**Kick-off: combined flash and preparative chromatograph**

A firm that rents instruments to chemistry labs wants one benchtop purifier for both flash and preparative work. Today it ships two machines. The unit must collect its own fractions in test tubes. Renters change monthly, spill solvent and rarely read instructions.

**Volume and cost.** 300 a year, at no more than €12,000 each in parts and labour. We build laboratory instruments in our own sheet-metal and machine shop. The tooling budget covers one injection mould, and our grinders do round work only.

**Separation**
- Any two of four solvents, blended in any ratio during a run, at up to 150 mL/min.
- 14 bar in flash work, 240 bar in preparative work.
- UV detection from 200 to 400 nm.
- Flash cartridges with Luer ends (ISO 80369-7), 100 to 370 mm long and up to 60 mm in diameter, changed without tools.
- Preparative columns up to 50 mm bore, 300 mm over their ends and 4 kg.

**Fractions**
- Two of the customer's racks, each 310 × 100 mm, with tubes up to 170 mm tall; 8 kg together when full.
- Tube centres cover 180 × 250 mm over the pair. Any tube must be reached within 3 s.

**Installation**
- Within 500 mm wide, 550 mm deep including rear connections, and 750 mm high without bottles.
- No more than 45 kg, for two people to carry.
- Up to 16 kg of solvent bottles may stand on top.
- 100 to 240 V mains through an IEC C14 inlet. The power budget for everything inside is 400 W.

**Hard use**
- Flammable solvents, including ethyl acetate, hexane, methanol and dichloromethane, at 15 to 30 °C.
- A spill or an internal leak must run out to a waste bottle and stay away from the mains.
- The firm's technician must be able to replace the wearing parts of any high-pressure stage in 30 minutes, without removing that stage from the machine.
- Design to IEC 61010-1.

---

**What governs the design**

Three cases do: 240 bar at full flow from one solvent alone, 14 bar trying to lift a push-fit Luer, and leaks in a machine full of electronics. The cost aim and the single mould govern the rest.

**1. Wet below, dry above**

Pumps, mixer and mode valve stand in the base, the racks above them, and the boards and power supply in a head above z 429. Electronics in the base would leave the top lighter, but every leaking fitting would drip on them. Only unbroken tubes cross the head.

Bottles stand above the head, so the top tray has a drained well. The rack deck and two floor pans have drains too, making four. The well's floor lies on the top deck, which takes the bottles' weight.

The flash column stands at the left front, the racks in the middle and the preparative column on the right. This uses 433 mm of the 500 mm width.

**2. One liquid path for both jobs**

Two sets of pumps and detectors would break the cost aim. A bought six-port valve, rated at 345 bar, sends the same flow to either column and back to one flow cell. The preparative injector is bought too, because lapped high-pressure valve faces are not our trade.

**3. Two pumps, blending under pressure**

One pump with proportioning valves at its inlet would be cheaper. But solvents can release gas when they mix under suction, and a bubble upsets a 0.7 mL stroke. Two pumps therefore meet in a mixer at pressure. Four twin selectors connect any solvent to either pump.

At a ratio of 100:0, one pump must give the whole flow.
- A 9.5 mm plunger with a 10 mm stroke displaces 70.9 mm² × 10 mm = 0.71 mL. Two heads at 140 rpm give 198 mL/min.
- An 8 mm plunger would give 141 mL/min, which is too little.
- Thrust at 240 bar is 24 N/mm² × 70.9 mm² = 1.7 kN.
- Delivery runs at 10 mm per half turn, so torque is 1,700 N × 0.010 m / π = 5.4 N m before friction. The 25:1 gearmotor is rated at 9 N m.
- While one head hands over to the other, both lobes are loaded and each of the two bearings carries 1.7 kN, about an eighth of a 6204's dynamic rating.

An eccentric would be simpler to grind, but its flow pulses. These lobes overlap by 40° on ramps that add up to a steady flow. Since we grind only round work, the lobes are milled to size in 16MnCr5 and then case hardened. Only the journals are ground.

**4. Seals changed where the pumps stand**

The pumps are turned opposite ways. Pump A's heads face forward under the bay deck, which comes up after the rack tray and four screws. Pump B's heads face a four-screw hatch at the back. Each head comes off with four M5 screws, once its tubes are undone.

**5. A flash holder that closes itself**

At the 4.3 mm Luer mouth, 14 bar lifts with 14.5 mm² × 1.4 N/mm² = 20 N. A motorised lift could hold that, but it adds a drive. An ordinary tension spring would pull differently on each cartridge length. A 30 N constant-force spring pulls equally at every height, and the carriage's estimated 11 N of weight adds to it.

Let go, the carriage must not crash. Its 41 N acts on a 15 mm pinion radius, giving 0.62 N m. The one-way damper gives 0.6 N m at 50 rpm, or about 80 mm/s. Lifting stays free. On a finger, though, the 4 mm Luer tip would press with 41 N / 0.13 cm² = 315 N/cm², against the 50 that IEC 61010-1 allows. A guard or catch must be added.

The carriage runs on two 12 mm shafts inside the tower. A 10 mm neck, the valve's stem and three tubes pass the 12 mm slot, and brushes close the slot against splashes. The carriage also carries the flash valve, a tapered stainless plug in a PPS-GF40 sleeve. Turning the plug takes an estimated 0.8 N m, against the gearmotor's 1 N m rating.

**6. A collector that leaves the racks open**

A gantry carried at both ends would need a front rail across the rack opening. A cantilevered arm on two rails behind the bay leaves the front clear.
- The arm is estimated at 1.3 kg. Taken at mid-beam, 154 mm ahead of the front rail, it loads that rail with 13 × 200/46 = 57 N, small for a size 9 guide.
- The 8 mm beam has 42 mm of width left beside its slot. It sags about 0.5 mm under the arm's weight.
- A 2 mm lead screw would need 2,800 rpm to cross 280 mm in 3 s. A belt moving 40 mm a turn needs only 225 rpm for 150 mm/s.

Travel is 203 × 280 mm. At either X stop the arm clears the bay's side by 1.5 mm and could pinch a finger there. At its full 1.5 A the X motor would push with 0.44 N m / 6.4 mm = 69 N. The 2 mm edge of the right wall's lip bears on about 0.3 cm² of a finger, which makes 230 N/cm²; IEC 61010-1 allows 50. The control therefore holds this motor to 0.25 A. That leaves 11.5 N, or 38 N/cm², and moving the arm takes an estimated 5 N. The injector's steel line turns into the wall behind that lip, almost 2 mm clear of the arm's cover; a turn 8 mm further in would meet the cover before the right stop. The steel nozzle is earthed, to bleed off static charge from the solvent.

**7. Preparative columns on their own foot**

A column stands on a fork over a steel support with its own rubber foot, so most of its 4 kg goes to the bench. The upper fork slides on an extruded mast and is held by two springs of about 28 N.

**8. Materials and processes for 300 a year**

- **Chassis and covers:** mostly 2 mm aluminium 5052, laser cut and bent. The left panel, 0.2 m² in area, weighs about 1.1 kg; in steel of that thickness it would weigh 3.2 kg. Flanges make room for spot welds and clinch nuts.
- **The one mould:** the display bezel, in V0 polypropylene because it encloses the mains switch. Solvent splashes could crack ABS and bare the switch. The mould is cut for polypropylene's shrinkage, and the bezel needs draft and even walls.
- **Carrying handles:** bought in polyamide, as splashes could crack ABS ones under the machine's 37 kg.
- **Top tray and floor pans:** vacuum-formed HDPE, with draft and generous radii.
- **High-pressure parts:** stainless 316, turned. In each pump head the seal seat shares one chucking with the spigot.
- **Carriages, beam and collector base:** milled 6061 plate, mostly flat with holes from one or two sides.
- **Belt clamps and cable combs:** PA12 printed from powder, which forms fine ribs and undercut eyes without tools.

**9. Power and lines**

One 24 V, 400 W supply, on 100 to 240 V from a C14 inlet, feeds the boards, each with its own fuse. Cables descend through two guarded risers. Combs grip the lines before their free loops to the arm and the flash carriage. Along the arm, two tubes and a lead roll in a level loop.

**Assembly order**

1. Weld and coat the chassis, fit its feet, then the mast, drip pan and detector.
2. Fit shafts, slider, tower, column foot, flash valve and fascia.
3. Bring in the leak pan, mode valve, bench-built pumps and mixer; then add the deck and rack tray.
4. Fit the collector, tension both belts and close the arm.
5. Fit display, injector, boards and supply; connect tubes and cables.
6. Close the top, connect the rear panel's tubes and cables and close it, then the hatch and left side.

**Check against the brief**

| Target | Verdict |
|---|---|
| 500 × 550 × 750 mm | Met: 433 wide over screw heads, 452 deep over rear fittings, 680 high. The remaining depth is for hoses and the mains plug |
| 45 kg | Met: 37.4 kg |
| 150 mL/min, any ratio | Missed for dichloromethane, whose suction path is too narrow. Displacement suffices: 198, or about 188 after some 5 % loss to compression at 240 bar. Suction through a wider path and blend accuracy to be tested |
| 240 bar | Torque suffices; the whole path to be pressure tested |
| 14 bar | Clamping force is twice the lift; the valve's seal to be tested |
| UV, 200 to 400 nm | The bought lamp and spectrometer cover it. Light at 200 nm through 44 mm of quartz rod isn't shown; the rods need a UV grade |
| Cartridges 100 to 370 mm, 60 mm diameter | Met: 77 to about 420 mm long, 72 mm diameter at the liner; changed by hand |
| Preparative columns | Met for length: the forks open to 343 mm. The 4 kg load is to be tested. A long, wide column pushes the injector's soft vent tubes aside, so these and the steel line beside them must be rerouted. The wall leaves 94 mm for the outside diameter; ask the buyer what a 50 mm bore needs |
| Racks and 170 mm tubes | Met: 315 × 103 mm lanes, and 191 mm from rack seat to nozzle |
| Tube field, 3 s | Met: 203 × 280 mm between stops; longest move 1.9 s plus ramps |
| 16 kg on top, 8 kg of racks | To be load tested |
| 400 W inside | Not shown, as it rests on the supply's efficiency. The 24 V loads could take 15.5 A × 24 V = 372 W, which the supply's own losses would bring to 372 / 0.9 = 413 W at a usual 90 % efficiency. The control caps them at 14 A, or 336 / 0.9 = 373 W, so valves may have to wait; to be tested at 100 V too, where the supply needs 336 / 400 = 84 % |
| Spills | Missed at the columns and injector, which drip on the bench: drained trays must be added. The pans' hoses leave at bench level, so the waste bottle must stand lower. The rest to be tested |
| Flammable vapour | Not shown: the hot lamp, or valve motors with brushes, could ignite a leak. Airflow and enclosures to be worked out |
| IEC 61010-1, 30-minute service | IEC 61010-1 is missed at the flash carriage's Luer tip, which needs a guard or catch; the rest to be tested. The mode valve's face is 14 mm from a pump head, which must come off before its rotor seal |
| €12,000 | Not costed; to be worked out before release. It decides the shared liquid path and the hand-lifted carriage |

Known weak spots:
- Hardening may distort the unground lobes and add flow ripple. If it is too much, lobe grinding must be bought in.
- The X motor's low current keeps the arm's push harmless, but may cost it steps. Both are to be tested.
- Ethyl acetate and dichloromethane attack ABS, so the liner, arm cap, antenna cover, stylus and its holder will mark if splashes are left. Ethyl acetate also swells the drains' FKM elbows. All need a resistant material. The bezel's polypropylene has yet to pass a soak test, which must come before the mould is cut.
- The top well takes two bottles of 150 mm diameter; larger sets stand beside the machine. Does that suit the buyer, whose four solvents need four bottles?
- Dichloromethane may boil in the suction lines at full flow. At 30 °C its vapour pressure of some 71 kPa leaves 101 − 71 = 30 kPa to draw it. A head's refill peaks at about 5 mL/s. In a 2 mm bore, as the ports have, that loses about 26 kPa a metre, or some 31 kPa over 1.2 m from a bottle on the bench. The path from bottle to pump head needs a wider bore, to be worked out for 30 °C with the bottles on the bench; its fittings may grow too.

Next:
1. Work out the wider suction path, which the model that follows doesn't have yet; soak the bezel's polypropylene; and measure the arm's force at its X stops. Release waits for all three, and for the changes and sums left open above.
2. Ask about the bottles and the outside diameter of 50 mm bore columns; a larger well would change the top tray, and a wider column its holder, so release waits for both answers.

design.py (build123d, millimetres) builds the pieces and their assembly, and ends with product, the parts list, where each made piece names the folder of its shop programs. Its other words: bodies: what moves as one, the first standing still; joins: how the copies of a body hold; joints: a tree, each at 0 in the pose drawn; stops: copies that meet at the end of a range; couples: gears, screws, belts and cables; followers: pushed along until they touch; springs: their two ends; cables: drawn only; order: each copy with the way it comes from, and how far; show: about six seconds of the product at work; bends: pressed aside as the other moves; carries: the load of its use; yearly: how many are made in a year; spec: the ratings, loads, sizes and flows of such a product; drives: what moves each axis; tools: tool points with their payload; unit: two parts of one bought reducer or screw. Part 1 of 5:

FILE: design.py
"""Flash and preparative chromatograph with a two-axis fraction collector."""

import math
from functools import cache
from itertools import product as combinations

from build123d import *


LEFT, RIGHT, FRONT, BACK, DOWN, UP = (-1, 0, 0), (1, 0, 0), (0, -1, 0), (0, 1, 0), (0, 0, -1), (0, 0, 1)
PITCH = {3: 0.5, 4: 0.7, 5: 0.8, 6: 1, 6.35: 0.907, 10: 1, 16: 1.5}  # 6.35 is 1/4-28 UNF; 10 and 16 are fine threads
CLEAR = {3: 3.4, 4: 4.5, 5: 5.5}
CLINCH_HOLE, STANDOFF_HOLE, STANDOFF_H, PILOT_HOLE, COUNTERSINK = 5.4, 4.2, 10, 2.3, 2.26  # a countersink is so many diameters across
LEAD_IN = 0.5
PORT, PORT_DEPTH, PORT_CORE, PORT_SEAT, FERRULE_D, PASSAGE = 6.35, 7, 5.45, 8.5, 5.3, 2  # 1/4-28 UNF tube port: a ferrule seals on its floor
CONE_ANGLE, TUBE_STOP, TUBE_PLAY, FINE_PASSAGE = 60, 13, 0.05, 1  # 1/4-28 UNF coned port: a steel ferrule swages in its cone, and the tube stands on its stop
LUER_TIP, LUER_MOUTH, LUER_L, LUER_DEPTH, LUER_TAPER = 4, 4.3, 7.5, 10, 0.06  # Luer cone, ISO 80369-7
LUER_SEAT, LUER_FLOOR = round((LUER_MOUTH - LUER_TIP) / LUER_TAPER, 1), round(LUER_MOUTH - LUER_TAPER * LUER_DEPTH, 1)

# Cabinet: its origin lies on the bench, under the left panel's face and the base front
WIDTH, DEPTH, HEIGHT = 355, 432, 680
SHEET = 2
FLOOR_Z, PANEL_TOP = 8, 612
WALL_TOP = PANEL_TOP - 0.5  # leaves a seam under the top tray
FLOOR_TOP, INNER_RIGHT, INNER_BACK = FLOOR_Z + SHEET, WIDTH - SHEET, DEPTH - SHEET
TOWER_X, TOWER_Y, TOWER_BACK, TOWER_HEEL, SEAM_Y = 82, 77, 204, 210, 96
BAY_X, BAY_Y, BAY_EDGE_Y, CEILING_Z, DECK_Z = TOWER_X + SHEET, 355, 176, 429, 152
BAY_MID = (BAY_X + INNER_RIGHT) / 2
BAY_SLOT_Z = (360, 398)
BASE_Y, CHEEK_Z, CHEEK_SLOPE, CHEEK_T, LIP = 10, 178, 9, 6, 8
SCREW_FLANGE, WELD_FLANGE, FLANGE_HOLE = 24, 18, 12
NOTCH_Y, NOTCH_Z, NOTCH_X = (128, 228), 55, 72
SLOT_W, SLOT_Z = 12, (141, 608)
BRUSH_W, BRUSH_T, BRISTLE_T = 8, 3, 0.6
HANDLE_Y, HANDLE_Z, HANDLE, HANDLE_HOLE = 273, 545, (98, 37), (88, 31)
FASCIA_W, FASCIA_Y, FASCIA_R, KICK_Y, KICK_Z, RAIL_Z, POST_Z, POST_W = 274, -5, 3, -1, 36, 163, 180, 17
TRIM_W, TRIM_Z, TRIM_R, TRIM_T = 238, (62, 159), 25, 0.8
TOP_TRAY_Z, TOP_RIM_Z, TOP_RIM_Y, TOP_WELL, TOP_TRAY_T = 658, 675, 412, ((24, 331), (236, 398)), 2
RACK_X, RACK_Y, RACK_FLOOR, RACK_GUIDE_Y, RACK_RIM, RACK_LANE = 126.5, (12, 352), 8, (28, 326), (4, 6), 56
RACK_L = 315
ANTENNA, ANTENNA_WINDOW, BOARD_T = 50, 44, 1.6
LEAK_PAN, DRIP_PAN, PAN_H, PAN_T, DIMPLE_H = ((88, 349), (29, 423)), ((5, 80), (234, 425)), 14, 2, 4
PAN_SEAT = FLOOR_TOP + DIMPLE_H + PAN_T
DRAIN_D, DRAIN_WAY, HOSE_D, HOSE_BORE, HOSE_DROP, SPOUT_L = 10, 17, 7, 4.5, 7.8, 12
HATCH_X, HATCH_Z, HATCH_LAP = (216, 328), (36, 126), (16, 8)
FAN_X, FAN_Z, FAN_HOLES = (140, 226), 525, 71.5  # 80 mm fans

# Display
LEAN = 7
BEZEL_Y, BEZEL_Z, BEZEL_W, BEZEL_H, BEZEL_D, BEZEL_WALL, BEZEL_DRAFT = 79.5, 435.5, 266, 223, 42, 3, 2
BEZEL = Plane((221, BEZEL_Y, BEZEL_Z), x_dir=RIGHT, z_dir=(0, -math.cos(math.radians(LEAN)), math.sin(math.radians(LEAN))))
SCREEN, SCREEN_V, DISPLAY, DISPLAY_EAR = (212, 162), 115, (236, 176, 14), 13
ROCKER_AT, ROCKER_HOLE, USB_AT, USB_HOLE = (94, 12), (19.2, 12.9), (-84, 12), (14.4, 8.4)

# Flash column: the carriage's origin lies on the valve's axis, in the cabinet's front plane
COLUMN_X, COLUMN_Y, VALVE_Z, LIFT = 42, 33, 168.5, 330
CARRIAGE = Pos(COLUMN_X, 0, VALVE_Z)
FOOT_W, FOOT_Z, FOOT_R, FOOT_CORNER_Y, FOOT_NOSE_Y, PORT_SQUARE, COLLAR_T = 78, 37, 1.5, 10, -4, 15, 3
OUTLET_D, OUTLET_Z = 24, 24
COVER, COVER_Z, COVER_R = (62, 72, 4), 77, 1.5
LINER_Y, LINER_Z, LINER_BAND = (11, 72), 106, (43, 85)
VALVE_D, VALVE_Y = 31, 22
SLEEVE_D, PLUG_D, PLUG_LAND, PLUG_TAPER, SLEEVE_END, PILOT_L, STEM_D, TANG = 18, 10, 10, 1 / 5, 6, 2, 6, 3
DISC_SPRING, THRUST_T = (6.2, 12.5, 5), 1  # bore, outside and fitted length of the stack
PLATE_W, PLATE_Y, PLATE_Z, TUBE_WINDOW_Z = 48, (60, 68), (-18.5, 88.5), 60.5
SHELF_W, SHELF_Y, SHELF_STEP_Y, SHELF_T, SHELF_HOLE, SHELF_SEAT = 68, 11, 22, 9, 35, (40, 2.5)
BYPASS_D, BYPASS_WALL, LUER_H = 6.35, 2.1, 16
SHAFT_D, SHAFT_X, SHAFT_Y, SHAFT_TOP = 12, 20, 95, 610
SLIDER_W, SLIDER_Y, SLIDER_Z, NECK_W = 62, (83, 112), (-32.5, 93.5), 10
BUSH, COLLAR_H, OVERTRAVEL, SPOOL_Y, SPOOL_Z, SPOOL_D, TAPE_X, TAPE_W = (14, 15), 12, 23, 130, 90, 36, 21, 25
DAMPER_AT, DAMPER, DAMPER_HOLES, PINION_D, PINION_W, TOOTHED_Z = (17, 38), (26, 11), 40, 30, 6, (179, 549)  # module 1
MAGNET, MAGNET_Y, MAGNET_R = (5, 2), 99, 4.5

# Collector: the arm's origin lies under the middle of its beam, in the cabinet's front plane
ARM_X, ARM_W, ARM_Z, ARM_TOP, ARM_NOSE_Y, ARM_BACK, ARM_SHEET, CAP_T = 125, 57, 364, 420, -5, 352, 1, 3
ARM = Pos(ARM_X, 0, ARM_Z)
X_ENDS = (114, 317)
Y_ENDS, NOZZLE_Y = (40, 320), 180
BEAM_W, BEAM_T, BEAM_Y, CARRIER_T, BASE_T = 52, 8, (6, 425), 6, 6
RAIL_W, RAIL_H, RAIL_PITCH, GUIDE_H, BLOCK, BLOCK_HOLES = 9, 6.5, 20, 10, (40, 20), (16, 15)  # MGN9H
X_BASE_Z = ARM_Z - CARRIER_T - GUIDE_H
X_BASE_X, X_BASE_Y, X_RAIL_Y, BELT_Y, X_MOTOR_X, X_IDLER_X = (32, 352), (358, 426), (369, 415), 392, 58, 343
Y_RAIL_X, Y_BELT_X, Y_IDLER_Y, Y_MOTOR_Z = 15, -15, 17, 24
PULLEY_D, BELT_T, BELT_W, BELT_RISE, MM_A_TURN = 12.2, 0.65, 6, 2, 40  # GT2, 20 teeth
STEPPER, STEPPER_HOLES, STEPPER_PILOT, BUFFER_D = 42, 31, 22, 8  # NEMA 17
LOOP_X, LOOP_LEVELS, GUIDE_X, GUIDE_Z, GUIDE_ENDS, GRIP_Y = (-20, 22.5), (38.5, 49, 43.75), (18.5, 26.5), (33, 54), (15, 346), (185, 260)  # the lines' rolling loop
X_CARRIER = Pos(ARM_X, BELT_Y, ARM_Z - CARRIER_T)
Y_CARRIER = ARM * Pos(0, NOZZLE_Y, BEAM_T + GUIDE_H)

# Pumps: the origin lies on the camshaft, between the lobes; the plungers point to the front
PUMP_PLACES, ISOLATOR, PUMP_BASE_T = ((165, 200, 0), (272, 267, 180)), 20, 5  # x, y and turn: A's heads lie under the bay deck, B's behind the hatch
HOUSING_W, HOUSING_H, HOUSING_Y, HEAD_X = 112, 62, (-112, 31), (-26, 26)
PUMP_Z = PAN_SEAT + ISOLATOR + PUMP_BASE_T + HOUSING_H / 2
PUMPS = [Pos(x, y, PUMP_Z) * Rot(0, 0, turn) for x, y, turn in PUMP_PLACES]
CAM_BASE_R, CAM_W, CAM_LIFT, CAM_OVERLAP, ROLLER_D, ROLLER_W, ROLLER_PIN = 13, 11, 10, 40, 19, 12, 6
ROLLER_Y = -(CAM_BASE_R + ROLLER_D / 2 + CAM_LIFT / 2)
JOURNAL_FIT, END_FLOAT, BUSH_PLAY = 0.01, 0.1, 0.1  # k5; a guide bush closes by half of its play as it is pressed in
JOURNAL_D, SHOULDER_D, BEARING_D, BEARING_W, BEARING_X, STUB_END, DRIVE_END, DRIVE_FLATS = 20, 25, 47, 14, 39, -73, 62, 8  # 6204 2RS, sealed and greased for life
GEARHEAD, GEARHEAD_HOLES, GEARHEAD_PILOT, BEARING_CAP_T, FLAG_R, FLAG_W, FLAG_T, FLAG_SEAT = 57, 47.14, 38.1, 8, 24, 10, 1, 0.8  # NEMA 23
CROSSHEAD_D, CROSSHEAD_L, CROSSHEAD_TAIL, GUIDE_BORE, GUIDE_Y, KEY_Y, NIPPLE_Y = 24, 50, 7, 28, (-72, -25), -63, -15
PLUNGER_D, PLUNGER_L, SEAL_D, SEAL_L, SEAL_BACKUP_L, SPIGOT_D, SPIGOT_L = 9.5, 47, 14.3, 5, 2, 32, 4
BUTTON, BUTTON_FLOAT, NOSE_D, KEEPER_D, KEEPER_L, KEEPER_T = (12, 8), (0.5, 0.05), 15.5, 18, 8, 2  # the plunger's steel end, and its play across and along
NOSE_END = CROSSHEAD_L + BUTTON[1] + BUTTON_FLOAT[1]
HEAD_D, HEAD_L, HEAD_HOLES, CHECK_Z, CHECK_SEAT, GASKET_T = 50, 30, 29, 15, 12.5, 1
SPRING_D, SPRING_WIRE, SPRING_COILS, SPRING_FREE = 22.5, 2, 4, 42
SPRING_L = ROLLER_Y - CROSSHEAD_L - HOUSING_Y[0] - 2 * SPIGOT_L

# Prep side
LOOP_Y, LOOP_Z, HP_HEAD_D, HP_HEAD_L, HP_PORT_Z, HP_ACTUATOR = 199, 458, 40, 42, 30, (52, 70)
LINE_D, UNION_HEX, UNION_STEM = 1.6, 12, 7.5  # 1/16 inch steel line; bulkhead union
CONE_D = {LINE_D: 4, 2 * LINE_D: FERRULE_D}  # the mouth of a coned seat, by its tube
TUBE_D, COIL_R, COIL_TURNS, COIL_PITCH, COIL_AT = 3.2, 23, 6, 3.4, (47, 36)
MAST = [(WIDTH, 322), (416, 322), (430, 340), (430, 362), (402, 398), (WIDTH, 398)]
MAST_Y, MAST_TOP, MAST_WALL, MAST_CAP_T, MAST_SLOT_X, MAST_SLOT_W, MAST_SLOT_Z = MAST[0][1], 495, 2.5, 3, 398, 8, (68, 408)
PREP_X, PREP_Y, PREP_SHEET, SUPPORT_X, SUPPORT_Y, SUPPORT_Z, SUPPORT_LIP = 402, 256, 3, 419, 208, (18, 52), 31
CLAMP_W, CLAMP_Z, CLAMP_Y, CLAMP_SCREW_Z, TONGUE_L = 36, (264, 335), 230, (287, 307), 40
FORK, FORK_SLOT, UNION_L, TAB_T = (28, 32, 14), 10, 32, 1.5
FORK_SEAT, UNION_WELL = 16, 13.5
CLAMP_SPRING_D, CLAMP_SPRING_WIRE, CLAMP_SPRING_COILS, CLAMP_SPRING_FREE, CLAMP_SPRING_L = 7, 0.9, 4, 12, 8  # 28 N each
RETURN_AT, STYLUS_AT = (192, 116), (172, 534)

# Inside
MODE_X, MODE_Y, MODE_Z = 272, 72, 74
MIXER_X, MIXER_Y, MIXER_D, MIXER_H, CHAMBER_D, CHAMBER_Z, ELEMENT_Z, TRANSDUCER_STEM = 140, 365, 42, 66, 14, 11, (19, 41), 12
MANIFOLD_X, MANIFOLD_Z, MANIFOLD, SELECTOR_PITCH, SELECTOR_BORE, GALLERY, GALLERY_D = 217, 198, (84, 36, 25), 20, 2.4, 7.5, 4
OPTICS_Y, OPTICS_Z, OPTICS_T, OPTICS_AXIS, CELL, CELL_Y, CELL_Z, ROD_D, ROD_L, LIGHT_PATH = (222, 355), (255, 367), 6, 18, (40, 24, 30), 300, 311, 3.18, 22, 0.3
SUPPLY_AT, SUPPLY_SIZE, AIR_PUMP_AT, RELIEF_AT, RELIEF, INLET_AT, NETWORK_AT = (265, 549), (215, 115, 30), (280, 468), (300, 120), (30, 30, 20), (305, 560), (42, 545)
MOTION_BOARD, DRIVER_BOARD, BOARD_EDGE = (170, 110), (70, 56), 5
BOARD_Z = CEILING_Z + STANDOFF_H
MOTION_AT, DRIVERS_AT, READER_AT, LAMP_SUPPLY_AT = Pos(255, 292, BOARD_Z), [Pos(127, y, BOARD_Z) for y in (254, 318)], Pos(135, 190, BOARD_Z), Pos(222, LOOP_Y, BOARD_Z)
MOTION_PLUGS = {
    **{name: (u, -48) for name, u in (("supply", -64), ("link", -40), ("lamp", -24), ("flash valve", -2), ("mode valve", 27), ("loop valve", 54))},
    **{name: (u, 48) for name, u in (("pressure", -66), ("vapour 1", -53), ("air", -37), ("prime", -7), ("x home", 4), ("x motor", 26), ("arm", 54))},
    "computer": (-78, -24), "pump A": (-78, -4), "pump B": (-78, 16), "vapour 2": (-78, 34), "selectors": (78, -10), "fan 1": (78, 18), "fan 2": (78, 32)}
DRIVER_PLUGS = {"supply": (-17, 22), "motor": (6, 22), "feedback": (-14, -23), "index": (2, -23), "control": (17, -23)}


def cheek_z(y):
    return CHEEK_Z + (y - BASE_Y) * math.tan(math.radians(CHEEK_SLOPE))


def bezel_back(z):
    """The y of the bezel's back plane at a height."""
    return BEZEL_Y + BEZEL_D / math.cos(math.radians(LEAN)) + (z - BEZEL_Z) * math.tan(math.radians(LEAN))


def pair(spacing, middle=0):
    return middle - spacing / 2, middle + spacing / 2


def seats(way, x, y, z):
    """Places for screws and fittings whose heads face that way: each combination of the coordinates."""
    rows = [v if isinstance(v, (tuple, list)) else (v,) for v in (x, y, z)]
    return [Location(Plane(point, z_dir=way)) for point in combinations(*rows)]


def within(frames, places):
    return [frame * at for frame in (frames if isinstance(frames, list) else [frames]) for at in places]


def sunk(places, depth):
    return [at * Pos(0, 0, -depth) for at in places]


def behind(places, grip):
    """The far side of a screwed joint, facing the other way."""
    return [at * Rot(180, 0, 0) for at in sunk(places, grip)]


def radial(r, z, angles):
    return [Rot(0, 0, a) * Pos(r, 0, z) * Rot(0, 90, 0) for a in angles]


def rail_holes(length):
    count = int((length - 10) // RAIL_PITCH) + 1
    return [(k - (count - 1) / 2) * RAIL_PITCH for k in range(count)]


def rail_screws(length):
    holes = rail_holes(length)
    third = round((len(holes) - 1) / 3)
    return seats(UP, [holes[k] for k in (0, third, -1 - third, -1)], 0, RAIL_H - 3.5)


# Screws of the cabinet
TOP_ROW_Z = PANEL_TOP - FLANGE_HOLE
PANEL_TO_TOWER = seats(LEFT, 0, 102, (179, 371, 563))
PANEL_TO_TOP = seats(LEFT, 0, (231, 385), TOP_ROW_Z)
PANEL_TO_REAR = seats(LEFT, 0, 417, (101, 332))
PANEL_SCREWS = PANEL_TO_TOWER + PANEL_TO_TOP + PANEL_TO_REAR
RIGHT_SCREWS = seats(RIGHT, WIDTH, (175, 399), TOP_ROW_Z)
TOWER_SCREWS = seats(RIGHT, BAY_X, 102, (300, 640))
OPTICS_SCREWS = seats(RIGHT, BAY_X, (239, 317), (265, 357))
REAR_TO_RIGHT = seats(BACK, WIDTH - FLANGE_HOLE, DEPTH, (170, 290, 560))
REAR_TO_FLOOR = seats(BACK, (130, 296), DEPTH, FLOOR_Z + FLANGE_HOLE)
REAR_TO_TOP = seats(BACK, (130, 296), DEPTH, TOP_ROW_Z)
REAR_SCREWS = REAR_TO_RIGHT + REAR_TO_FLOOR + REAR_TO_TOP
FASCIA_LOW = seats(BACK, (*pair(196, BAY_MID), BAY_MID), BASE_Y + SHEET, FLOOR_Z + FLANGE_HOLE + 2)
FASCIA_HIGH = seats(BACK, (*pair(196, BAY_MID), BAY_MID), BASE_Y + SHEET, DECK_Z - SHEET - FLANGE_HOLE - 2)
DECK_FRONT = seats(UP, pair(150, BAY_MID), BASE_Y + FLANGE_HOLE + 2, DECK_Z)
DECK_REAR = seats(UP, pair(150, BAY_MID), BAY_Y - FLANGE_HOLE, DECK_Z)
TRAY_SCREWS, TRAY_SPACER_L = seats(UP, (130, 310), 190, TOP_TRAY_Z), TOP_TRAY_Z - TOP_TRAY_T - PANEL_TOP  # on the dry land ahead of the well
TRAY_SPACERS = sunk(TRAY_SCREWS, TOP_TRAY_T + TRAY_SPACER_L)
HATCH_SCREWS = seats(BACK, (HATCH_X[0] - HATCH_LAP[0] / 2, HATCH_X[1] + HATCH_LAP[0] / 2), DEPTH + SHEET, (56, 106))
CHEEK_SCREWS = seats(LEFT, TOWER_X, (135, 330), 172)
FOOT_STUDS = seats(DOWN, COLUMN_X, (112, 400), FLOOR_TOP) + seats(DOWN, 325, (70, 382), FLOOR_TOP)  # flush with the floor
FEET = sunk(FOOT_STUDS, -SHEET)
RACK_ANTENNAS = seats(DOWN, pair(2 * RACK_LANE, BAY_MID), 290, DECK_Z + BOARD_T)
COLUMN_ANTENNA = seats(BACK, COLUMN_X, TOWER_Y - BOARD_T, COVER_Z)
HANDLES = [Location(Plane((x, HANDLE_Y, HANDLE_Z), x_dir=along, z_dir=way)) for x, along, way in ((0, FRONT, LEFT), (WIDTH, BACK, RIGHT))]
NOTCH_UNIONS = seats(UP, 15, (154, 177, 200), NOTCH_Z + SHEET + 1)
RETURN_UNION = seats(LEFT, INNER_RIGHT, *RETURN_AT)
REAR_UNIONS = seats(FRONT, (40, 66), INNER_BACK, (170, 200, 230)) + seats(FRONT, 66, INNER_BACK, 140)  # six waste lines and the level-sensing air
UNIONS = NOTCH_UNIONS + RETURN_UNION + REAR_UNIONS

# Each tray and pan has a drain at its lowest place, whose hose leaves at the back for the waste bottle
TOP_DRAIN, DECK_DRAIN = Pos(45, 360, PANEL_TOP + TOP_TRAY_T), Pos(196, 319, DECK_Z)
LEAK_DRAIN, DRIP_DRAIN = [Pos(x, 402, FLOOR_TOP + PAN_T) for x in (190, 22)]
DRAINS = [TOP_DRAIN, DECK_DRAIN, LEAK_DRAIN, DRIP_DRAIN]
HOSE_GROMMETS, HOSE_WAY = seats(BACK, TOP_DRAIN.position.X, DEPTH, 596) + seats(BACK, 186, DEPTH, 126), 10

# Ways for cables and tubes: risers (x, y, top) in the left compartment, openings (length, width, radius), and holes beside the loop valve (y, z)
FRONT_RISER, REAR_RISER, LOW_WAY_Z = (66, 204, 470), (18, 368, 470), 126
RISER_WAY, CABLE_WAY, TUBE_WAY, LOOP_WAYS = (40, 36, 8), 18, 7, [(187, 416), (236, 452), (246, 452)]
EDGE_GUARDS = [Location(Plane((BAY_X, y, z), x_dir=BACK, z_dir=RIGHT)) for _, y, top in (FRONT_RISER, REAR_RISER) for z in (top, LOW_WAY_Z)]
BEZEL_GROMMETS = within(Location(BEZEL), seats(UP, (ROCKER_AT[0], USB_AT[0]), 22, -BEZEL_D))
LOOP_GROMMETS = [at for way in LOOP_WAYS for at in seats(RIGHT, WIDTH, *way)]
NOTCH_GROMMET, TOWER_GROMMET = seats(FRONT, NOTCH_UNIONS[0].position.X, NOTCH_Y[0] - SHEET, OUTLET_Z), seats(FRONT, COLUMN_X, TOWER_Y, OUTLET_Z)
TUBE_GROMMETS = LOOP_GROMMETS + NOTCH_GROMMET + TOWER_GROMMET
COLLECTOR_WAY_Z = 440

# Combs on the inner wall grip the lines that go on to a moving part: (distance from the wall, diameter) of each
ARM_COMB, CARRIAGE_COMB = Location(Plane((BAY_X, 392, 580), x_dir=BACK, z_dir=RIGHT)), Location(Plane((TOWER_X, 234, 384), x_dir=FRONT, z_dir=LEFT))
ARM_GRIPS, CARRIAGE_GRIPS = [(140 + 6 * k, d) for k, d in enumerate((TUBE_D, TUBE_D, 2.5, 2.5, 3))], [*[(73 - 6 * k, TUBE_D) for k in range(3)], (46, 4)]
COMB, COMB_FOOT, COMB_HOLES = (10, 12), (32, 6), seats(UP, pair(22), 0, 0)
COMB_STUDS = within([ARM_COMB, CARRIAGE_COMB], sunk(COMB_HOLES, SHEET))

# Screws of the display and the electrics
DISPLAY_BOSSES = seats(DOWN, pair(248), pair(112, SCREEN_V), -DISPLAY_EAR - 1)
DISPLAY_MOUNTS = seats(DOWN, pair(100), pair(100, SCREEN_V), -BEZEL_D - SHEET)  # VESA 100
SPACER_L = BEZEL_D - BEZEL_WALL - DISPLAY[2]
SPACERS = sunk(DISPLAY_MOUNTS, SHEET + SPACER_L)
COMPUTER_V = 113
COMPUTER_SCREWS = within(Location(BEZEL), seats(DOWN, pair(136), pair(92, COMPUTER_V), -BEZEL_D - STANDOFF_H - BOARD_T))
MOTION_HOLES = seats(UP, (*pair(MOTION_BOARD[0] - 2 * BOARD_EDGE), 14), pair(MOTION_BOARD[1] - 2 * BOARD_EDGE), BOARD_T)
DRIVER_HOLES = seats(UP, *[pair(size - 2 * BOARD_EDGE) for size in DRIVER_BOARD], BOARD_T)
READER_HOLES = seats(UP, pair(50), 0, BOARD_T)
LAMP_SUPPLY_HOLES = seats(UP, pair(80), pair(60), BOARD_T)
BOARD_SCREWS = within(MOTION_AT, MOTION_HOLES) + within(DRIVERS_AT, DRIVER_HOLES) + within(READER_AT, READER_HOLES) + within(LAMP_SUPPLY_AT, LAMP_SUPPLY_HOLES)
STANDOFFS = sunk(BOARD_SCREWS + COMPUTER_SCREWS, STANDOFF_H + BOARD_T)
SUPPLY, SUPPLY_HOLES = Location(Plane((BAY_X, *SUPPLY_AT), x_dir=BACK, z_dir=RIGHT)), seats(DOWN, pair(150), pair(50), -SHEET)
AIR_PUMP, RELIEF_VALVE = [Location(Plane((TOWER_X, *at), x_dir=FRONT, z_dir=LEFT)) for at in (AIR_PUMP_AT, RELIEF_AT)]
AIR_PUMP_HOLES, RELIEF_HOLES, RELIEF_PORTS = seats(DOWN, pair(60), 0, -SHEET), seats(DOWN, pair(20), -10, -SHEET), radial(RELIEF[0] / 2, RELIEF[2] / 2, (0, 90, 180))  # in, on, and to waste
ON_REAR = [Location(Plane((x, INNER_BACK, z), x_dir=RIGHT, z_dir=FRONT)) for x, z in (INLET_AT, (MANIFOLD_X, MANIFOLD_Z), NETWORK_AT, *[(x, FAN_Z) for x in FAN_X])]
INLET, MANIFOLD_AT, NETWORK, *FANS = ON_REAR
INLET_HOLES, NETWORK_HOLES = seats(DOWN, pair(40), 0, -SHEET), seats(DOWN, pair(28), 0, -SHEET)
FAN_SCREWS = seats(DOWN, pair(FAN_HOLES), pair(FAN_HOLES), -SHEET)
EARTH_STUDS = seats(RIGHT, TOWER_X, 396, 545) + seats(FRONT, 266, DEPTH, 577)
VAPOUR_SENSORS = [Location(Plane((x, y, 52), x_dir=along, z_dir=way)) for x, y, along, way in ((BAY_X, 325, BACK, RIGHT), (TOWER_X, 260, FRONT, LEFT))]  # one over each pan
VAPOUR_HOLES = seats(DOWN, pair(20), 0, -SHEET)

# Screws of the flash column
VALVE = CARRIAGE * Pos(0, COLUMN_Y, 0) * Rot(90, 0, 0)
VALVE_FACE, VALVE_BACK = COLUMN_Y - VALVE_Y, COLUMN_Y - PLATE_Y[0]
LUER_PORTS, TUBE_PORTS = radial(VALVE_D / 2, 0, (90, 270)), radial(VALVE_D / 2, 0, (30, 150, 210, 330))
VALVE_SCREWS = seats(BACK, pair((VALVE_D + SLEEVE_D) / 2), PLATE_Y[1] - 3.5, 0)
PLATE_SCREWS = seats(FRONT, 0, PLATE_Y[0] + 3, (40.5, 82.5))
SHELF_SCREWS = seats(UP, pair(38), sum(PLATE_Y) / 2, PLATE_Z[1] + SHELF_T - 2.5)
GEARMOTOR_SCREWS = seats(BACK, 0, SLIDER_Y[1] + 3, pair(48))
TAPE_SCREW = seats(BACK, TAPE_X, SLIDER_Y[1], -26)
SHAFTS = seats(UP, pair(2 * SHAFT_X, COLUMN_X), SHAFT_Y, FLOOR_TOP)
COLLARS = sunk(SHAFTS, FLOOR_TOP + COLLAR_H + OVERTRAVEL - VALVE_Z - SLIDER_Z[0]) + sunk(SHAFTS, FLOOR_TOP - VALVE_Z - SLIDER_Z[1] - LIFT)
COLLAR_SCREW = seats(FRONT, 0, -SHAFT_D / 2 - 5, COLLAR_H / 2)
GUIDE_HEAD_SCREWS = seats(RIGHT, BAY_X, (119, 131), SHAFT_TOP + 4)
SPOOL_SCREW = seats(RIGHT, BAY_X, SPOOL_Y, SPOOL_Z)
DAMPER_SEAT = Location(Plane((DAMPER_AT[0], SLIDER_Y[1], DAMPER_AT[1]), x_dir=UP, z_dir=BACK))
DAMPER_SCREWS, PINION_Y = seats(UP, pair(DAMPER_HOLES), 0, 2), SLIDER_Y[1] + DAMPER[1] + 2 + PINION_W / 2
RACK_STUDS = seats(LEFT, BAY_X, PINION_Y + 11, [sum(TOOTHED_Z) / 2 + k * 165 for k in (-1, 0, 1)])
HALL_SEAT = seats(DOWN, 0, MAGNET_Y, SLIDER_Z[0])
FOOT_SCREWS = seats(DOWN, pair(50, COLUMN_X), 55, FLOOR_Z)
PORT_SCREW = seats(DOWN, COLUMN_X, COLUMN_Y, FLOOR_Z)
COLUMN_PORT, OUTLET = Pos(COLUMN_X, COLUMN_Y, FOOT_Z), radial(OUTLET_D / 2, OUTLET_Z - FOOT_Z, [90])
BYPASS_L = VALVE_Z - VALVE_D / 2 - LUER_H - FOOT_Z

# Screws of the collector
X_RAIL_L, Y_RAIL_L = [b - a + BLOCK[0] - 2 for a, b in (X_ENDS, Y_ENDS)]
X_RAILS = [Pos(sum(X_ENDS) / 2, y, X_BASE_Z) for y in X_RAIL_Y]
Y_RAIL = Pos(Y_RAIL_X, sum(Y_ENDS) / 2, BEAM_T) * Rot(0, 0, 90)
OVERRUN = (BLOCK[0] + BUFFER_D) / 2
X_BUFFERS = seats(UP, (X_ENDS[0] - OVERRUN, X_ENDS[1] + OVERRUN), X_RAIL_Y[0], X_BASE_Z)
Y_BUFFERS = seats(UP, Y_RAIL_X, (Y_ENDS[0] - OVERRUN, Y_ENDS[1] + OVERRUN), BEAM_T)
BASE_SCREWS = seats(DOWN, (120, 310), pair(22, BELT_Y), X_BASE_Z - BASE_T - SHEET)
X_MOTOR, Y_MOTOR = Pos(X_MOTOR_X, BELT_Y, X_BASE_Z - BASE_T), Pos(Y_BELT_X, BELT_Y, Y_MOTOR_Z) * Rot(180, 0, 0)
STEPPER_FACE = seats(UP, pair(STEPPER_HOLES), pair(STEPPER_HOLES), 0)
X_IDLER, Y_IDLER = Pos(X_IDLER_X, BELT_Y, X_BASE_Z), Pos(Y_BELT_X, Y_IDLER_Y, BEAM_T)
PULLEY_RISE, SET_SCREW, IDLER_SCREW = 2.5, Pos(6, 0, 5) * Rot(0, 90, 0), Pos(0, 0, 9.5)
X_BLOCKS = [Pos(0, y - BELT_Y, -GUIDE_H) for y in X_RAIL_Y]
Y_BLOCK = Pos(Y_RAIL_X, 0, -GUIDE_H) * Rot(0, 0, 90)
BLOCK_SCREWS = seats(UP, *map(pair, BLOCK_HOLES), GUIDE_H + 3)
X_CLAMP, Y_CLAMP = Pos(0, 0, 0), Pos(Y_BELT_X, 0, 0) * Rot(0, 0, -90)
CLAMP_SCREWS = seats(UP, pair(14), 0, 3)
X_SENSOR = Pos(X_ENDS[0] - 21, BELT_Y, X_BASE_Z)
Y_SENSOR = Pos(Y_BELT_X, Y_ENDS[1] + 21, BEAM_T) * Rot(0, 0, -90)
SENSOR_SCREW = Pos(-8, 0, 2)
BEAM_SCREWS = seats(UP, pair(34), X_RAIL_Y, 4.5)
BEAM_PINS = seats(UP, 0, X_RAIL_Y, -4)
BRACKET_SCREWS = seats(UP, 20, pair(22, BELT_Y), BEAM_T + SHEET)
COVER_SCREWS = seats(DOWN, pair(44), (60, 320), -ARM_SHEET)
DIVERTER_SCREWS = seats(DOWN, 0, pair(18), 0)
GUIDE_POSTS, POST_L, GUIDE_LUG = seats(UP, LOOP_X[1], GUIDE_ENDS, BEAM_T), GUIDE_Z[0] - BEAM_T, 6

# Screws of a pump
HEADS = [Pos(x, HOUSING_Y[0], 0) * Rot(90, 0, 0) for x in HEAD_X]
CROSSHEADS = [Pos(x, ROLLER_Y, 0) * Rot(90, 0, 0) for x in HEAD_X]
CAPS = [Rot(0, 0, a) * Pos(HOUSING_W / 2, 0, 0) * Rot(0, 90, 0) * Rot(0, 0, 90) for a in (180, 0)]
BEARINGS = [Rot(0, 0, a) * Pos(BEARING_X, 0, 0) * Rot(0, 90, 0) for a in (180, 0)]
GEARHEAD_FACE = seats(UP, pair(GEARHEAD_HOLES), pair(GEARHEAD_HOLES), 0)
GEARHEAD_AT, INDEX_SENSOR = CAPS[1] * Pos(0, 0, BEARING_CAP_T), Pos(0, FLAG_R, BEARING_CAP_T)
HEAD_SCREWS = seats(UP, pair(HEAD_HOLES), pair(HEAD_HOLES), HEAD_L)
CHECKS = radial(HEAD_D / 2, CHECK_Z, (270, 90))
KEY_SCREWS = seats(UP, HEAD_X, KEY_Y, HOUSING_H / 2)
NIPPLES = seats(UP, HEAD_X, NIPPLE_Y, HOUSING_H / 2)  # each greases a lobe, its roller and its crosshead
HOUSING_SCREWS = seats(DOWN, pair(94), (-45, -90), -HOUSING_H / 2 - PUMP_BASE_T)
WEEP_HOLES = seats(DOWN, HEAD_X, -78, -HOUSING_H / 2 - PUMP_BASE_T)  # what passes a seal drips into the leak pan
ISOLATOR_SCREWS = [Pos(x, y, -HOUSING_H / 2) for x, y in ((-42, 15), (146, 0), (-24, -92), (24, -92))]
ISOLATOR_BOLTS = within(PUMPS, behind(ISOLATOR_SCREWS, PUMP_BASE_T + ISOLATOR + PAN_SEAT - FLOOR_Z))
FLAG_SCREW = seats(LEFT, STUB_END - FLAG_T, 0, 0)

# Screws of the valves, the detector and the prep side
LOOP_VALVE = Location(Plane((INNER_RIGHT, LOOP_Y, LOOP_Z), x_dir=BACK, z_dir=RIGHT))
MODE_VALVE = Location(Plane((MODE_X, MODE_Y, MODE_Z), x_dir=FRONT, z_dir=LEFT))
HP_PORTS = radial(HP_HEAD_D / 2, HP_PORT_Z, (90, 270, 30, 150, 210, 330))
LOOP_TUBES, MODE_TUBES = [[LINE_D if k in lines else TUBE_D for k in range(len(HP_PORTS))] for lines in ((3, 4), (1, 3, 4))]
HP_SCREWS = [Pos(v, -v, SHEET) for v in pair(40)]
MODE_SCREWS = seats(DOWN, MODE_X - FLANGE_HOLE - 2, pair(36, MODE_Y), FLOOR_Z)
MIXER = Pos(MIXER_X, MIXER_Y, PAN_SEAT)
MIXER_SCREWS = seats(DOWN, pair(28), 0, FLOOR_Z - PAN_SEAT)
MIXER_PORTS = radial(MIXER_D / 2, 15, (270, 180, 0, 90)) + radial(MIXER_D / 2, 45, (180, 0))  # four pump heads below; the outlet and the prime valve above
PAN_BOLTS = ISOLATOR_BOLTS + MODE_SCREWS + within(MIXER, MIXER_SCREWS)
SELECTOR_X = [k * SELECTOR_PITCH for k in (-1.5, -0.5, 0.5, 1.5)]
SELECTORS, SELECTOR_SCREWS = seats(UP, SELECTOR_X, 0, MANIFOLD[2]), [Pos(side * 7, side * 14, 6) for side in (-1, 1)]
SOLVENT_PORTS = seats(DOWN, SELECTOR_X, 0, 0)
GALLERY_PORTS = [at for way in (LEFT, RIGHT) for at in seats(way, way[0] * MANIFOLD[0] / 2, pair(2 * GALLERY), MANIFOLD[2] / 2)]
MANIFOLD_SCREWS = seats(DOWN, pair(2 * SELECTOR_PITCH), 0, -SHEET)
OPTICS = Location(Plane((TOWER_X - OPTICS_T, CELL_Y, CELL_Z), x_dir=UP, z_dir=LEFT))  # the light runs level, so that a leak drips clear of lamp and spectrometer
CELL_SCREWS = seats(UP, pair(28), 7, CELL[2])
CELL_PORTS = [at for way in (LEFT, RIGHT) for at in seats(way, way[0] * CELL[0] / 2, 0, OPTICS_AXIS)]
ROD_PORTS = [at for way in (FRONT, BACK) for at in seats(way, 0, way[1] * CELL[1] / 2, OPTICS_AXIS)]
LAMP_SCREWS, SPECTROMETER_SCREWS = seats(UP, pair(56), 44, 4), seats(UP, pair(76), -46, 4)
MAST_SCREWS = seats(LEFT, INNER_RIGHT, 389, (130, 250, 470))
MAST_CAP_SCREWS = [Pos(x, y, MAST_TOP + MAST_CAP_T) for x, y in ((WIDTH + 7, MAST_Y + 7), (424, 351))]
SUPPORT_SCREWS = seats(LEFT, INNER_RIGHT, (255, 305), 36)
PREP_FOOT = seats(DOWN, 396, SUPPORT_Y + 18, SUPPORT_Z[0])
FORKS = [Pos(PREP_X, PREP_Y, SUPPORT_Z[1]), Pos(PREP_X, PREP_Y, CLAMP_Z[1] - PREP_SHEET) * Rot(180, 0, 0)]
FORK_SCREWS = seats(UP, -8, pair(20), FORK[2] - 5)
FRICTION_WEB = 4
FRICTION_SCREWS = seats(FRONT, MAST_SLOT_X, MAST_Y - PREP_SHEET, CLAMP_SCREW_Z)
CLAMP_SPRINGS = behind(FRICTION_SCREWS, PREP_SHEET + MAST_WALL + FRICTION_WEB)
TAB_SCREW = seats(UP, MAST_SLOT_X, MAST_Y - 22, CLAMP_Z[1] + TAB_T)


# Features
def across(axis, at):
    """The sketch plane square to an axis; sketches lie in the other two, in their order."""
    return {"x": Plane.YZ.offset(at), "y": Plane.XZ.offset(-at), "z": Plane.XY.offset(at)}[axis]


def block(x, y, z, mode=Mode.ADD):
    with Locations((min(x), min(y), min(z))):
        Box(*(abs(b - a) for a, b in (x, y, z)), align=Align.MIN, mode=mode)


def panel(u, v, r=0, mode=Mode.ADD):
    """A rectangle of a sketch, between two values each way."""
    with Locations((sum(u) / 2, sum(v) / 2)):
        size = abs(u[1] - u[0]), abs(v[1] - v[0])
        RectangleRounded(*size, r, mode=mode) if r else Rectangle(*size, mode=mode)


def rod(d, start, end, places=(Location(),), mode=Mode.ADD):
    with Locations(*sunk(places, -min(start, end))):
        Cylinder(d / 2, abs(end - start), align=(Align.CENTER, Align.CENTER, Align.MIN), mode=mode)


def hexagon(across_flats, start, end):
    with BuildSketch(Plane.XY.offset(start)) as section:
        RegularPolygon(across_flats / 2, 6, major_radius=False)
    extrude(section.sketch, end - start)


def turned(profile, mode=Mode.ADD):
    """Revolves (radius, z) corners about z."""
    with BuildSketch(Plane.XZ) as section:
        Polygon(*profile, align=None)
    revolve(section.sketch, Axis.Z, mode=mode)


def drill(places, d, depth=3 * SHEET):
    rod(d, -depth, 0, places, Mode.SUBTRACT)


def bore(places, d, depth):
    """A seat with a lead-in."""
    drill(places, d, depth)
    with Locations(*places):
        Cone(d / 2, d / 2 + LEAD_IN, LEAD_IN, align=(Align.CENTER, Align.CENTER, Align.MAX), mode=Mode.SUBTRACT)


def tap(places, d, depth):
    """A blind thread, drilled two pitches deeper."""
    drill(places, d, depth)
    drill(places, round((d - PITCH[d]) * 20) / 20, depth + 2 * PITCH[d])


def counterbore(places, d, head, depth):
    """Screw holes under the places, and room for the heads above them."""
    drill(places, CLEAR[d], depth)
    rod(head, 0, 5, places, Mode.SUBTRACT)


def countersink(places, d, depth):
    drill(places, CLEAR[d], depth)
    head = COUNTERSINK * d / 2
    with Locations(*places):
        Cone(d / 2, head, head - d / 2, align=(Align.CENTER, Align.CENTER, Align.MAX), mode=Mode.SUBTRACT)


def tube_port(places, depth=0, passage=PASSAGE):
    drill(places, PORT, PORT_DEPTH)
    drill(places, PORT_CORE, PORT_SEAT)
    if depth:
        drill(places, passage, depth)


def ferrule_cone(places, wide, narrow, mode):
    """A cone under the floor of each port."""
    with Locations(*sunk(places, PORT_SEAT)):
        Cone(narrow / 2, wide / 2, (wide - narrow) / 2 / math.tan(math.radians(CONE_ANGLE / 2)), align=(Align.CENTER, Align.CENTER, Align.MAX), mode=mode)


def coned_port(places, tube, depth=0):
    tube_port(places, depth, FINE_PASSAGE)
    drill(places, tube + TUBE_PLAY, TUBE_STOP)
    ferrule_cone(places, CONE_D[tube], tube + TUBE_PLAY, Mode.SUBTRACT)


def coned_stem(top, tube):
    """The thread of a high-pressure fitting, and its swaged ferrule."""
    rod(PORT, 0.5 - PORT_DEPTH, top)
    rod(CONE_D[tube], -PORT_SEAT, 0)
    ferrule_cone([Location()], CONE_D[tube], tube + 0.5, Mode.ADD)


def port_stem(top):
    """The thread of a fitting, and its ferrule."""
    rod(PORT, 0.5 - PORT_DEPTH, top)
    rod(FERRULE_D, -PORT_SEAT, 0)


def luer(mouths, mode=Mode.SUBTRACT):
    """A Luer socket under each mouth; or, added, the tip that seats in it."""
    small, depth, length = (LUER_FLOOR, LUER_DEPTH, LUER_DEPTH) if mode == Mode.SUBTRACT else (LUER_TIP, LUER_SEAT, LUER_L)
    with Locations(*sunk(mouths, depth)):
        Cone(small / 2, (small + LUER_TAPER * length) / 2, length, align=(Align.CENTER, Align.CENTER, Align.MIN), mode=mode)


def flange(start, end, inward, toward, length, t=SHEET, relief=None):
    """Bends a flange off a sheet, at an inside radius of one thickness. start to end is the outside corner."""
    start, end, inward, toward = Vector(start), Vector(end), Vector(inward).normalized(), Vector(toward).normalized()
    along, relief = inward.cross(toward).normalized(), relief or t
    plane = Plane(start if along.dot(end - start) > 0 else end, x_dir=inward, z_dir=along)
    opening = math.radians(inward.get_angle(toward))
    leg, side, mitre = Vector(math.cos(opening), math.sin(opening)), Vector(math.sin(opening), -math.cos(opening)), t / math.tan(opening / 2)
    root = 2 * mitre + t / 2
    with BuildSketch(plane.offset(-relief)) as notch:
        panel((-t, root), (0, t))
    extrude(notch.sketch, (end - start).length + 2 * relief, mode=Mode.SUBTRACT)
    with BuildSketch(plane) as section:
        Polygon((0, 0), (root, 0), (root, t), (mitre, t), leg * length + side * t, leg * length, align=None)
        for corner, radius in (((0, 0), 2 * t), ((mitre, t), t)):
            fillet(section.vertices().sort_by_distance(corner)[0], radius)
    extrude(section.sketch, (end - start).length)


def barbs(length, width, grip):
    """Two sprung catches of a snap-in body, behind a panel of that thickness."""
    for side in (-1, 1):
        with BuildSketch(Plane.YZ) as catch:
            Polygon((side * (width / 2 - 0.5), -grip), (side * (width / 2 + 0.7), -grip), (side * (width / 2 - 0.5), -grip - 5), align=None)
        extrude(catch.sketch, length / 2, both=True)


# Chassis
CORNER = 2.5 * SHEET  # where a flange ends beside another


def make_floor():
    with BuildPart() as floor:
        with BuildSketch(across("z", FLOOR_Z)) as blank:
            panel((SHEET, INNER_RIGHT), (BASE_Y, INNER_BACK))
            panel((0, NOTCH_X), NOTCH_Y, mode=Mode.SUBTRACT)
            panel((0, SHEET + 3), (0, TOWER_Y), mode=Mode.SUBTRACT)
        extrude(blank.sketch, SHEET)
        flange((BAY_X + 4, BASE_Y, FLOOR_Z), (INNER_RIGHT - CORNER, BASE_Y, FLOOR_Z), BACK, UP, SCREW_FLANGE + 2, relief=CORNER)
        flange((INNER_RIGHT, BASE_Y + CORNER, FLOOR_Z), (INNER_RIGHT, INNER_BACK - CORNER, FLOOR_Z), LEFT, UP, WELD_FLANGE, relief=CORNER)
        flange((BAY_X + 4, INNER_BACK, FLOOR_Z), (INNER_RIGHT - CORNER, INNER_BACK, FLOOR_Z), FRONT, UP, SCREW_FLANGE, relief=CORNER)
        drill(REAR_TO_FLOOR, CLINCH_HOLE)
        drill(FASCIA_LOW + PORT_SCREW + MODE_SCREWS + within(MIXER, MIXER_SCREWS), CLEAR[4])
        drill(FEET, 4)
        drill([LEAK_DRAIN, DRIP_DRAIN], DRAIN_WAY)
        drill(ISOLATOR_BOLTS + behind(SHAFTS, SHEET), CLEAR[5])
        drill(FOOT_SCREWS, CLEAR[3])
    return floor.part


def make_inner_wall():
    rear = INNER_BACK - 2 * SHEET
    with BuildPart() as wall:
        with BuildSketch(across("x", TOWER_X)) as blank:
            Polygon((BASE_Y, FLOOR_TOP), (rear, FLOOR_TOP), (rear, PANEL_TOP - SHEET), (TOWER_HEEL, PANEL_TOP - SHEET), (TOWER_BACK, HEIGHT), (SEAM_Y, HEIGHT),
                    (SEAM_Y, cheek_z(SEAM_Y)), (BASE_Y, CHEEK_Z), align=None)
            panel((BAY_Y + SHEET, DEPTH), (X_BASE_Z - BASE_T, COLLECTOR_WAY_Z), mode=Mode.SUBTRACT)
            with Locations(*[(at.position.Y, at.position.Z) for at in EDGE_GUARDS]):
                RectangleRounded(*RISER_WAY, mode=Mode.SUBTRACT)
        extrude(blank.sketch, SHEET, dir=RIGHT)
        flange((BAY_X, NOTCH_Y[1] + 8, FLOOR_TOP), (BAY_X, rear - 8, FLOOR_TOP), UP, LEFT, WELD_FLANGE)
        drill(TOWER_SCREWS + OPTICS_SCREWS + CHEEK_SCREWS + GUIDE_HEAD_SCREWS + SPOOL_SCREW + within(SUPPLY, SUPPLY_HOLES) + within(AIR_PUMP, AIR_PUMP_HOLES), CLEAR[4])
        drill(within(RELIEF_VALVE, RELIEF_HOLES) + within(VAPOUR_SENSORS, VAPOUR_HOLES), CLEAR[3])
        drill(sunk(EARTH_STUDS[:1] + COMB_STUDS + RACK_STUDS, -SHEET), 4)
    return wall.part


def handle_hole():
    panel(pair(HANDLE_HOLE[0], HANDLE_Y), pair(HANDLE_HOLE[1], HANDLE_Z), 2, Mode.SUBTRACT)


def make_right_wall():
    slope = math.radians(CHEEK_SLOPE)
    with BuildPart() as wall:
        with BuildSketch(across("x", INNER_RIGHT)) as blank:
            Polygon((BASE_Y, FLOOR_Z), (INNER_BACK, FLOOR_Z), (INNER_BACK, WALL_TOP), (bezel_back(WALL_TOP), WALL_TOP), (bezel_back(CEILING_Z), CEILING_Z),
                    (BAY_EDGE_Y, CEILING_Z), (BAY_EDGE_Y, cheek_z(BAY_EDGE_Y)), (BASE_Y, CHEEK_Z), align=None)
            handle_hole()
        extrude(blank.sketch, SHEET, dir=RIGHT)
        flange((WIDTH, BAY_EDGE_Y, cheek_z(BAY_EDGE_Y) + 8), (WIDTH, BAY_EDGE_Y, CEILING_Z - 2 * SHEET), BACK, LEFT, LIP)
        flange(*[(WIDTH, y, cheek_z(y)) for y in (BASE_Y + 5, BAY_EDGE_Y - 4)], (0, math.sin(slope), -math.cos(slope)), LEFT, LIP)
        flange((WIDTH, INNER_BACK, DECK_Z), (WIDTH, INNER_BACK, PANEL_TOP - 28), FRONT, LEFT, SCREW_FLANGE)
        drill(REAR_TO_RIGHT, CLINCH_HOLE)
        drill(RIGHT_SCREWS + MAST_SCREWS + SUPPORT_SCREWS + within(LOOP_VALVE, HP_SCREWS), CLEAR[4])
        drill(sunk([LOOP_VALVE], -SHEET), HP_HEAD_D + 1)
        drill(RETURN_UNION, 10.5)
        drill(LOOP_GROMMETS, TUBE_WAY)
    return wall.part


def make_bay_wall():
    low, rear = DECK_Z - 2 * SHEET, BAY_Y + SHEET
    with BuildPart() as wall:
        block((BAY_X, INNER_RIGHT), (BAY_Y, rear), (low, BAY_SLOT_Z[0]))
        flange((BAY_X + 8, rear, low), (INNER_RIGHT - 8, rear, low), UP, FRONT, SCREW_FLANGE + 2)
        for x, inward in ((BAY_X, RIGHT), (INNER_RIGHT, LEFT)):
            flange((x, BAY_Y, 180), (x, BAY_Y, 312), inward, BACK, WELD_FLANGE)
        drill(DECK_REAR, CLINCH_HOLE)
    return wall.part


def make_collector_shelf():
    top, front, rear = X_BASE_Z - BASE_T, BAY_Y + SHEET, X_BASE_Y[1]
    with BuildPart() as shelf:
        block((BAY_X, INNER_RIGHT), (front, rear), (top - SHEET, top))
        for y, inward in ((front, BACK), (rear, FRONT)):
            flange((BAY_X + CORNER, y, top), (INNER_RIGHT - CORNER, y, top), inward, DOWN, WELD_FLANGE, relief=CORNER)
        for x, inward in ((BAY_X, RIGHT), (INNER_RIGHT, LEFT)):
            flange((x, front + CORNER, top), (x, rear - CORNER, top), inward, DOWN, WELD_FLANGE, relief=CORNER)
        drill(BASE_SCREWS + sunk([X_IDLER], BASE_T), CLEAR[4])
    return shelf.part


def make_deck_rail():
    top, rear = DECK_Z - SHEET, BASE_Y + 30
    with BuildPart() as rail:
        block((BAY_X, INNER_RIGHT), (BASE_Y, rear), (top - SHEET, top))
        flange((BAY_X + CORNER, BASE_Y, top), (INNER_RIGHT - CORNER, BASE_Y, top), BACK, DOWN, SCREW_FLANGE + 2, relief=CORNER)
        for x, inward in ((BAY_X, RIGHT), (INNER_RIGHT, LEFT)):
            flange((x, BASE_Y + CORNER, top), (x, rear, top), inward, DOWN, WELD_FLANGE, relief=CORNER)
        drill(DECK_FRONT, CLINCH_HOLE)
        drill(FASCIA_HIGH, CLEAR[4])
    return rail.part

def make_head_shelf():
    front, rear, face = bezel_back(CEILING_Z), BAY_Y + SHEET, BEZEL.offset(-BEZEL_D)
    with BuildPart() as shelf:
        block((BAY_X, INNER_RIGHT), (front, rear), (CEILING_Z, CEILING_Z + SHEET))
        flange((BAY_X, front, CEILING_Z), (INNER_RIGHT, front, CEILING_Z), BACK, BEZEL.y_dir, 180)
        flange((BAY_X, rear, CEILING_Z + SHEET), (INNER_RIGHT, rear, CEILING_Z + SHEET), FRONT, DOWN, CEILING_Z + SHEET - BAY_SLOT_Z[1])
        for x, inward in ((BAY_X, RIGHT), (INNER_RIGHT, LEFT)):
            flange((x, 240, CEILING_Z), (x, 330, CEILING_Z), inward, UP, WELD_FLANGE)
            flange(*[face.from_local_coords((x - BEZEL.origin.X, v, 0)) for v in (62, 128)], inward, -BEZEL.z_dir, WELD_FLANGE)
        with BuildSketch(face) as way:  # for the display's lead
            panel(pair(44), (32, 48), 5)
        extrude(way.sketch, -SHEET, mode=Mode.SUBTRACT)
        drill(BEZEL_GROMMETS, CABLE_WAY, SHEET)
        drill(within(Location(BEZEL), DISPLAY_MOUNTS), CLEAR[4])
        drill(sunk(STANDOFFS, -SHEET), STANDOFF_HOLE, SHEET)
    return shelf.part


def make_notch_box():
    top, right, (front, rear) = NOTCH_Z + SHEET + 1, NOTCH_X + SHEET, (NOTCH_Y[0] - SHEET, NOTCH_Y[1] + SHEET)
    with BuildPart() as box:
        block((SHEET, right), (front, rear), (top - SHEET, top))
        flange((right, front + CORNER, top), (right, rear - CORNER, top), LEFT, DOWN, top - FLOOR_TOP, relief=CORNER)
        for y, inward in ((front, BACK), (rear, FRONT)):
            flange((SHEET, y, top), (right - CORNER, y, top), inward, DOWN, top - FLOOR_TOP, relief=CORNER)
        drill(NOTCH_UNIONS, 10.5)
        drill(NOTCH_GROMMET, TUBE_WAY)  # for the tube from the column
    return box.part


# Covers
def make_tower():
    with BuildPart() as tower:
        with BuildSketch(across("y", TOWER_Y)) as face:
            panel((SHEET, TOWER_X), (FLOOR_TOP, HEIGHT))
            panel(pair(SLOT_W, COLUMN_X), SLOT_Z, 1, Mode.SUBTRACT)
            panel(pair(ANTENNA_WINDOW, COLUMN_X), pair(ANTENNA_WINDOW, COVER_Z), 2, Mode.SUBTRACT)
        extrude(face.sketch, SHEET, dir=BACK)
        for x, inward in ((SHEET, RIGHT), (TOWER_X, LEFT)):
            flange((x, TOWER_Y, FLOOR_TOP), (x, TOWER_Y, HEIGHT - CORNER), inward, BACK, 34, relief=CORNER)
        flange((SHEET + CORNER, TOWER_Y, HEIGHT), (TOWER_X - CORNER, TOWER_Y, HEIGHT), DOWN, BACK, 10, relief=CORNER)
        block((SHEET, TOWER_X), (TOWER_Y + CORNER, TOWER_BACK), (HEIGHT - SHEET, HEIGHT))
        heel = Vector(0, TOWER_HEEL - TOWER_BACK, PANEL_TOP - HEIGHT)
        flange((SHEET, TOWER_BACK, HEIGHT), (TOWER_X, TOWER_BACK, HEIGHT), FRONT, heel, 50)
        drill(PANEL_TO_TOWER + TOWER_SCREWS, CLINCH_HOLE)
        drill(TOWER_GROMMET, TUBE_WAY)
    return tower.part
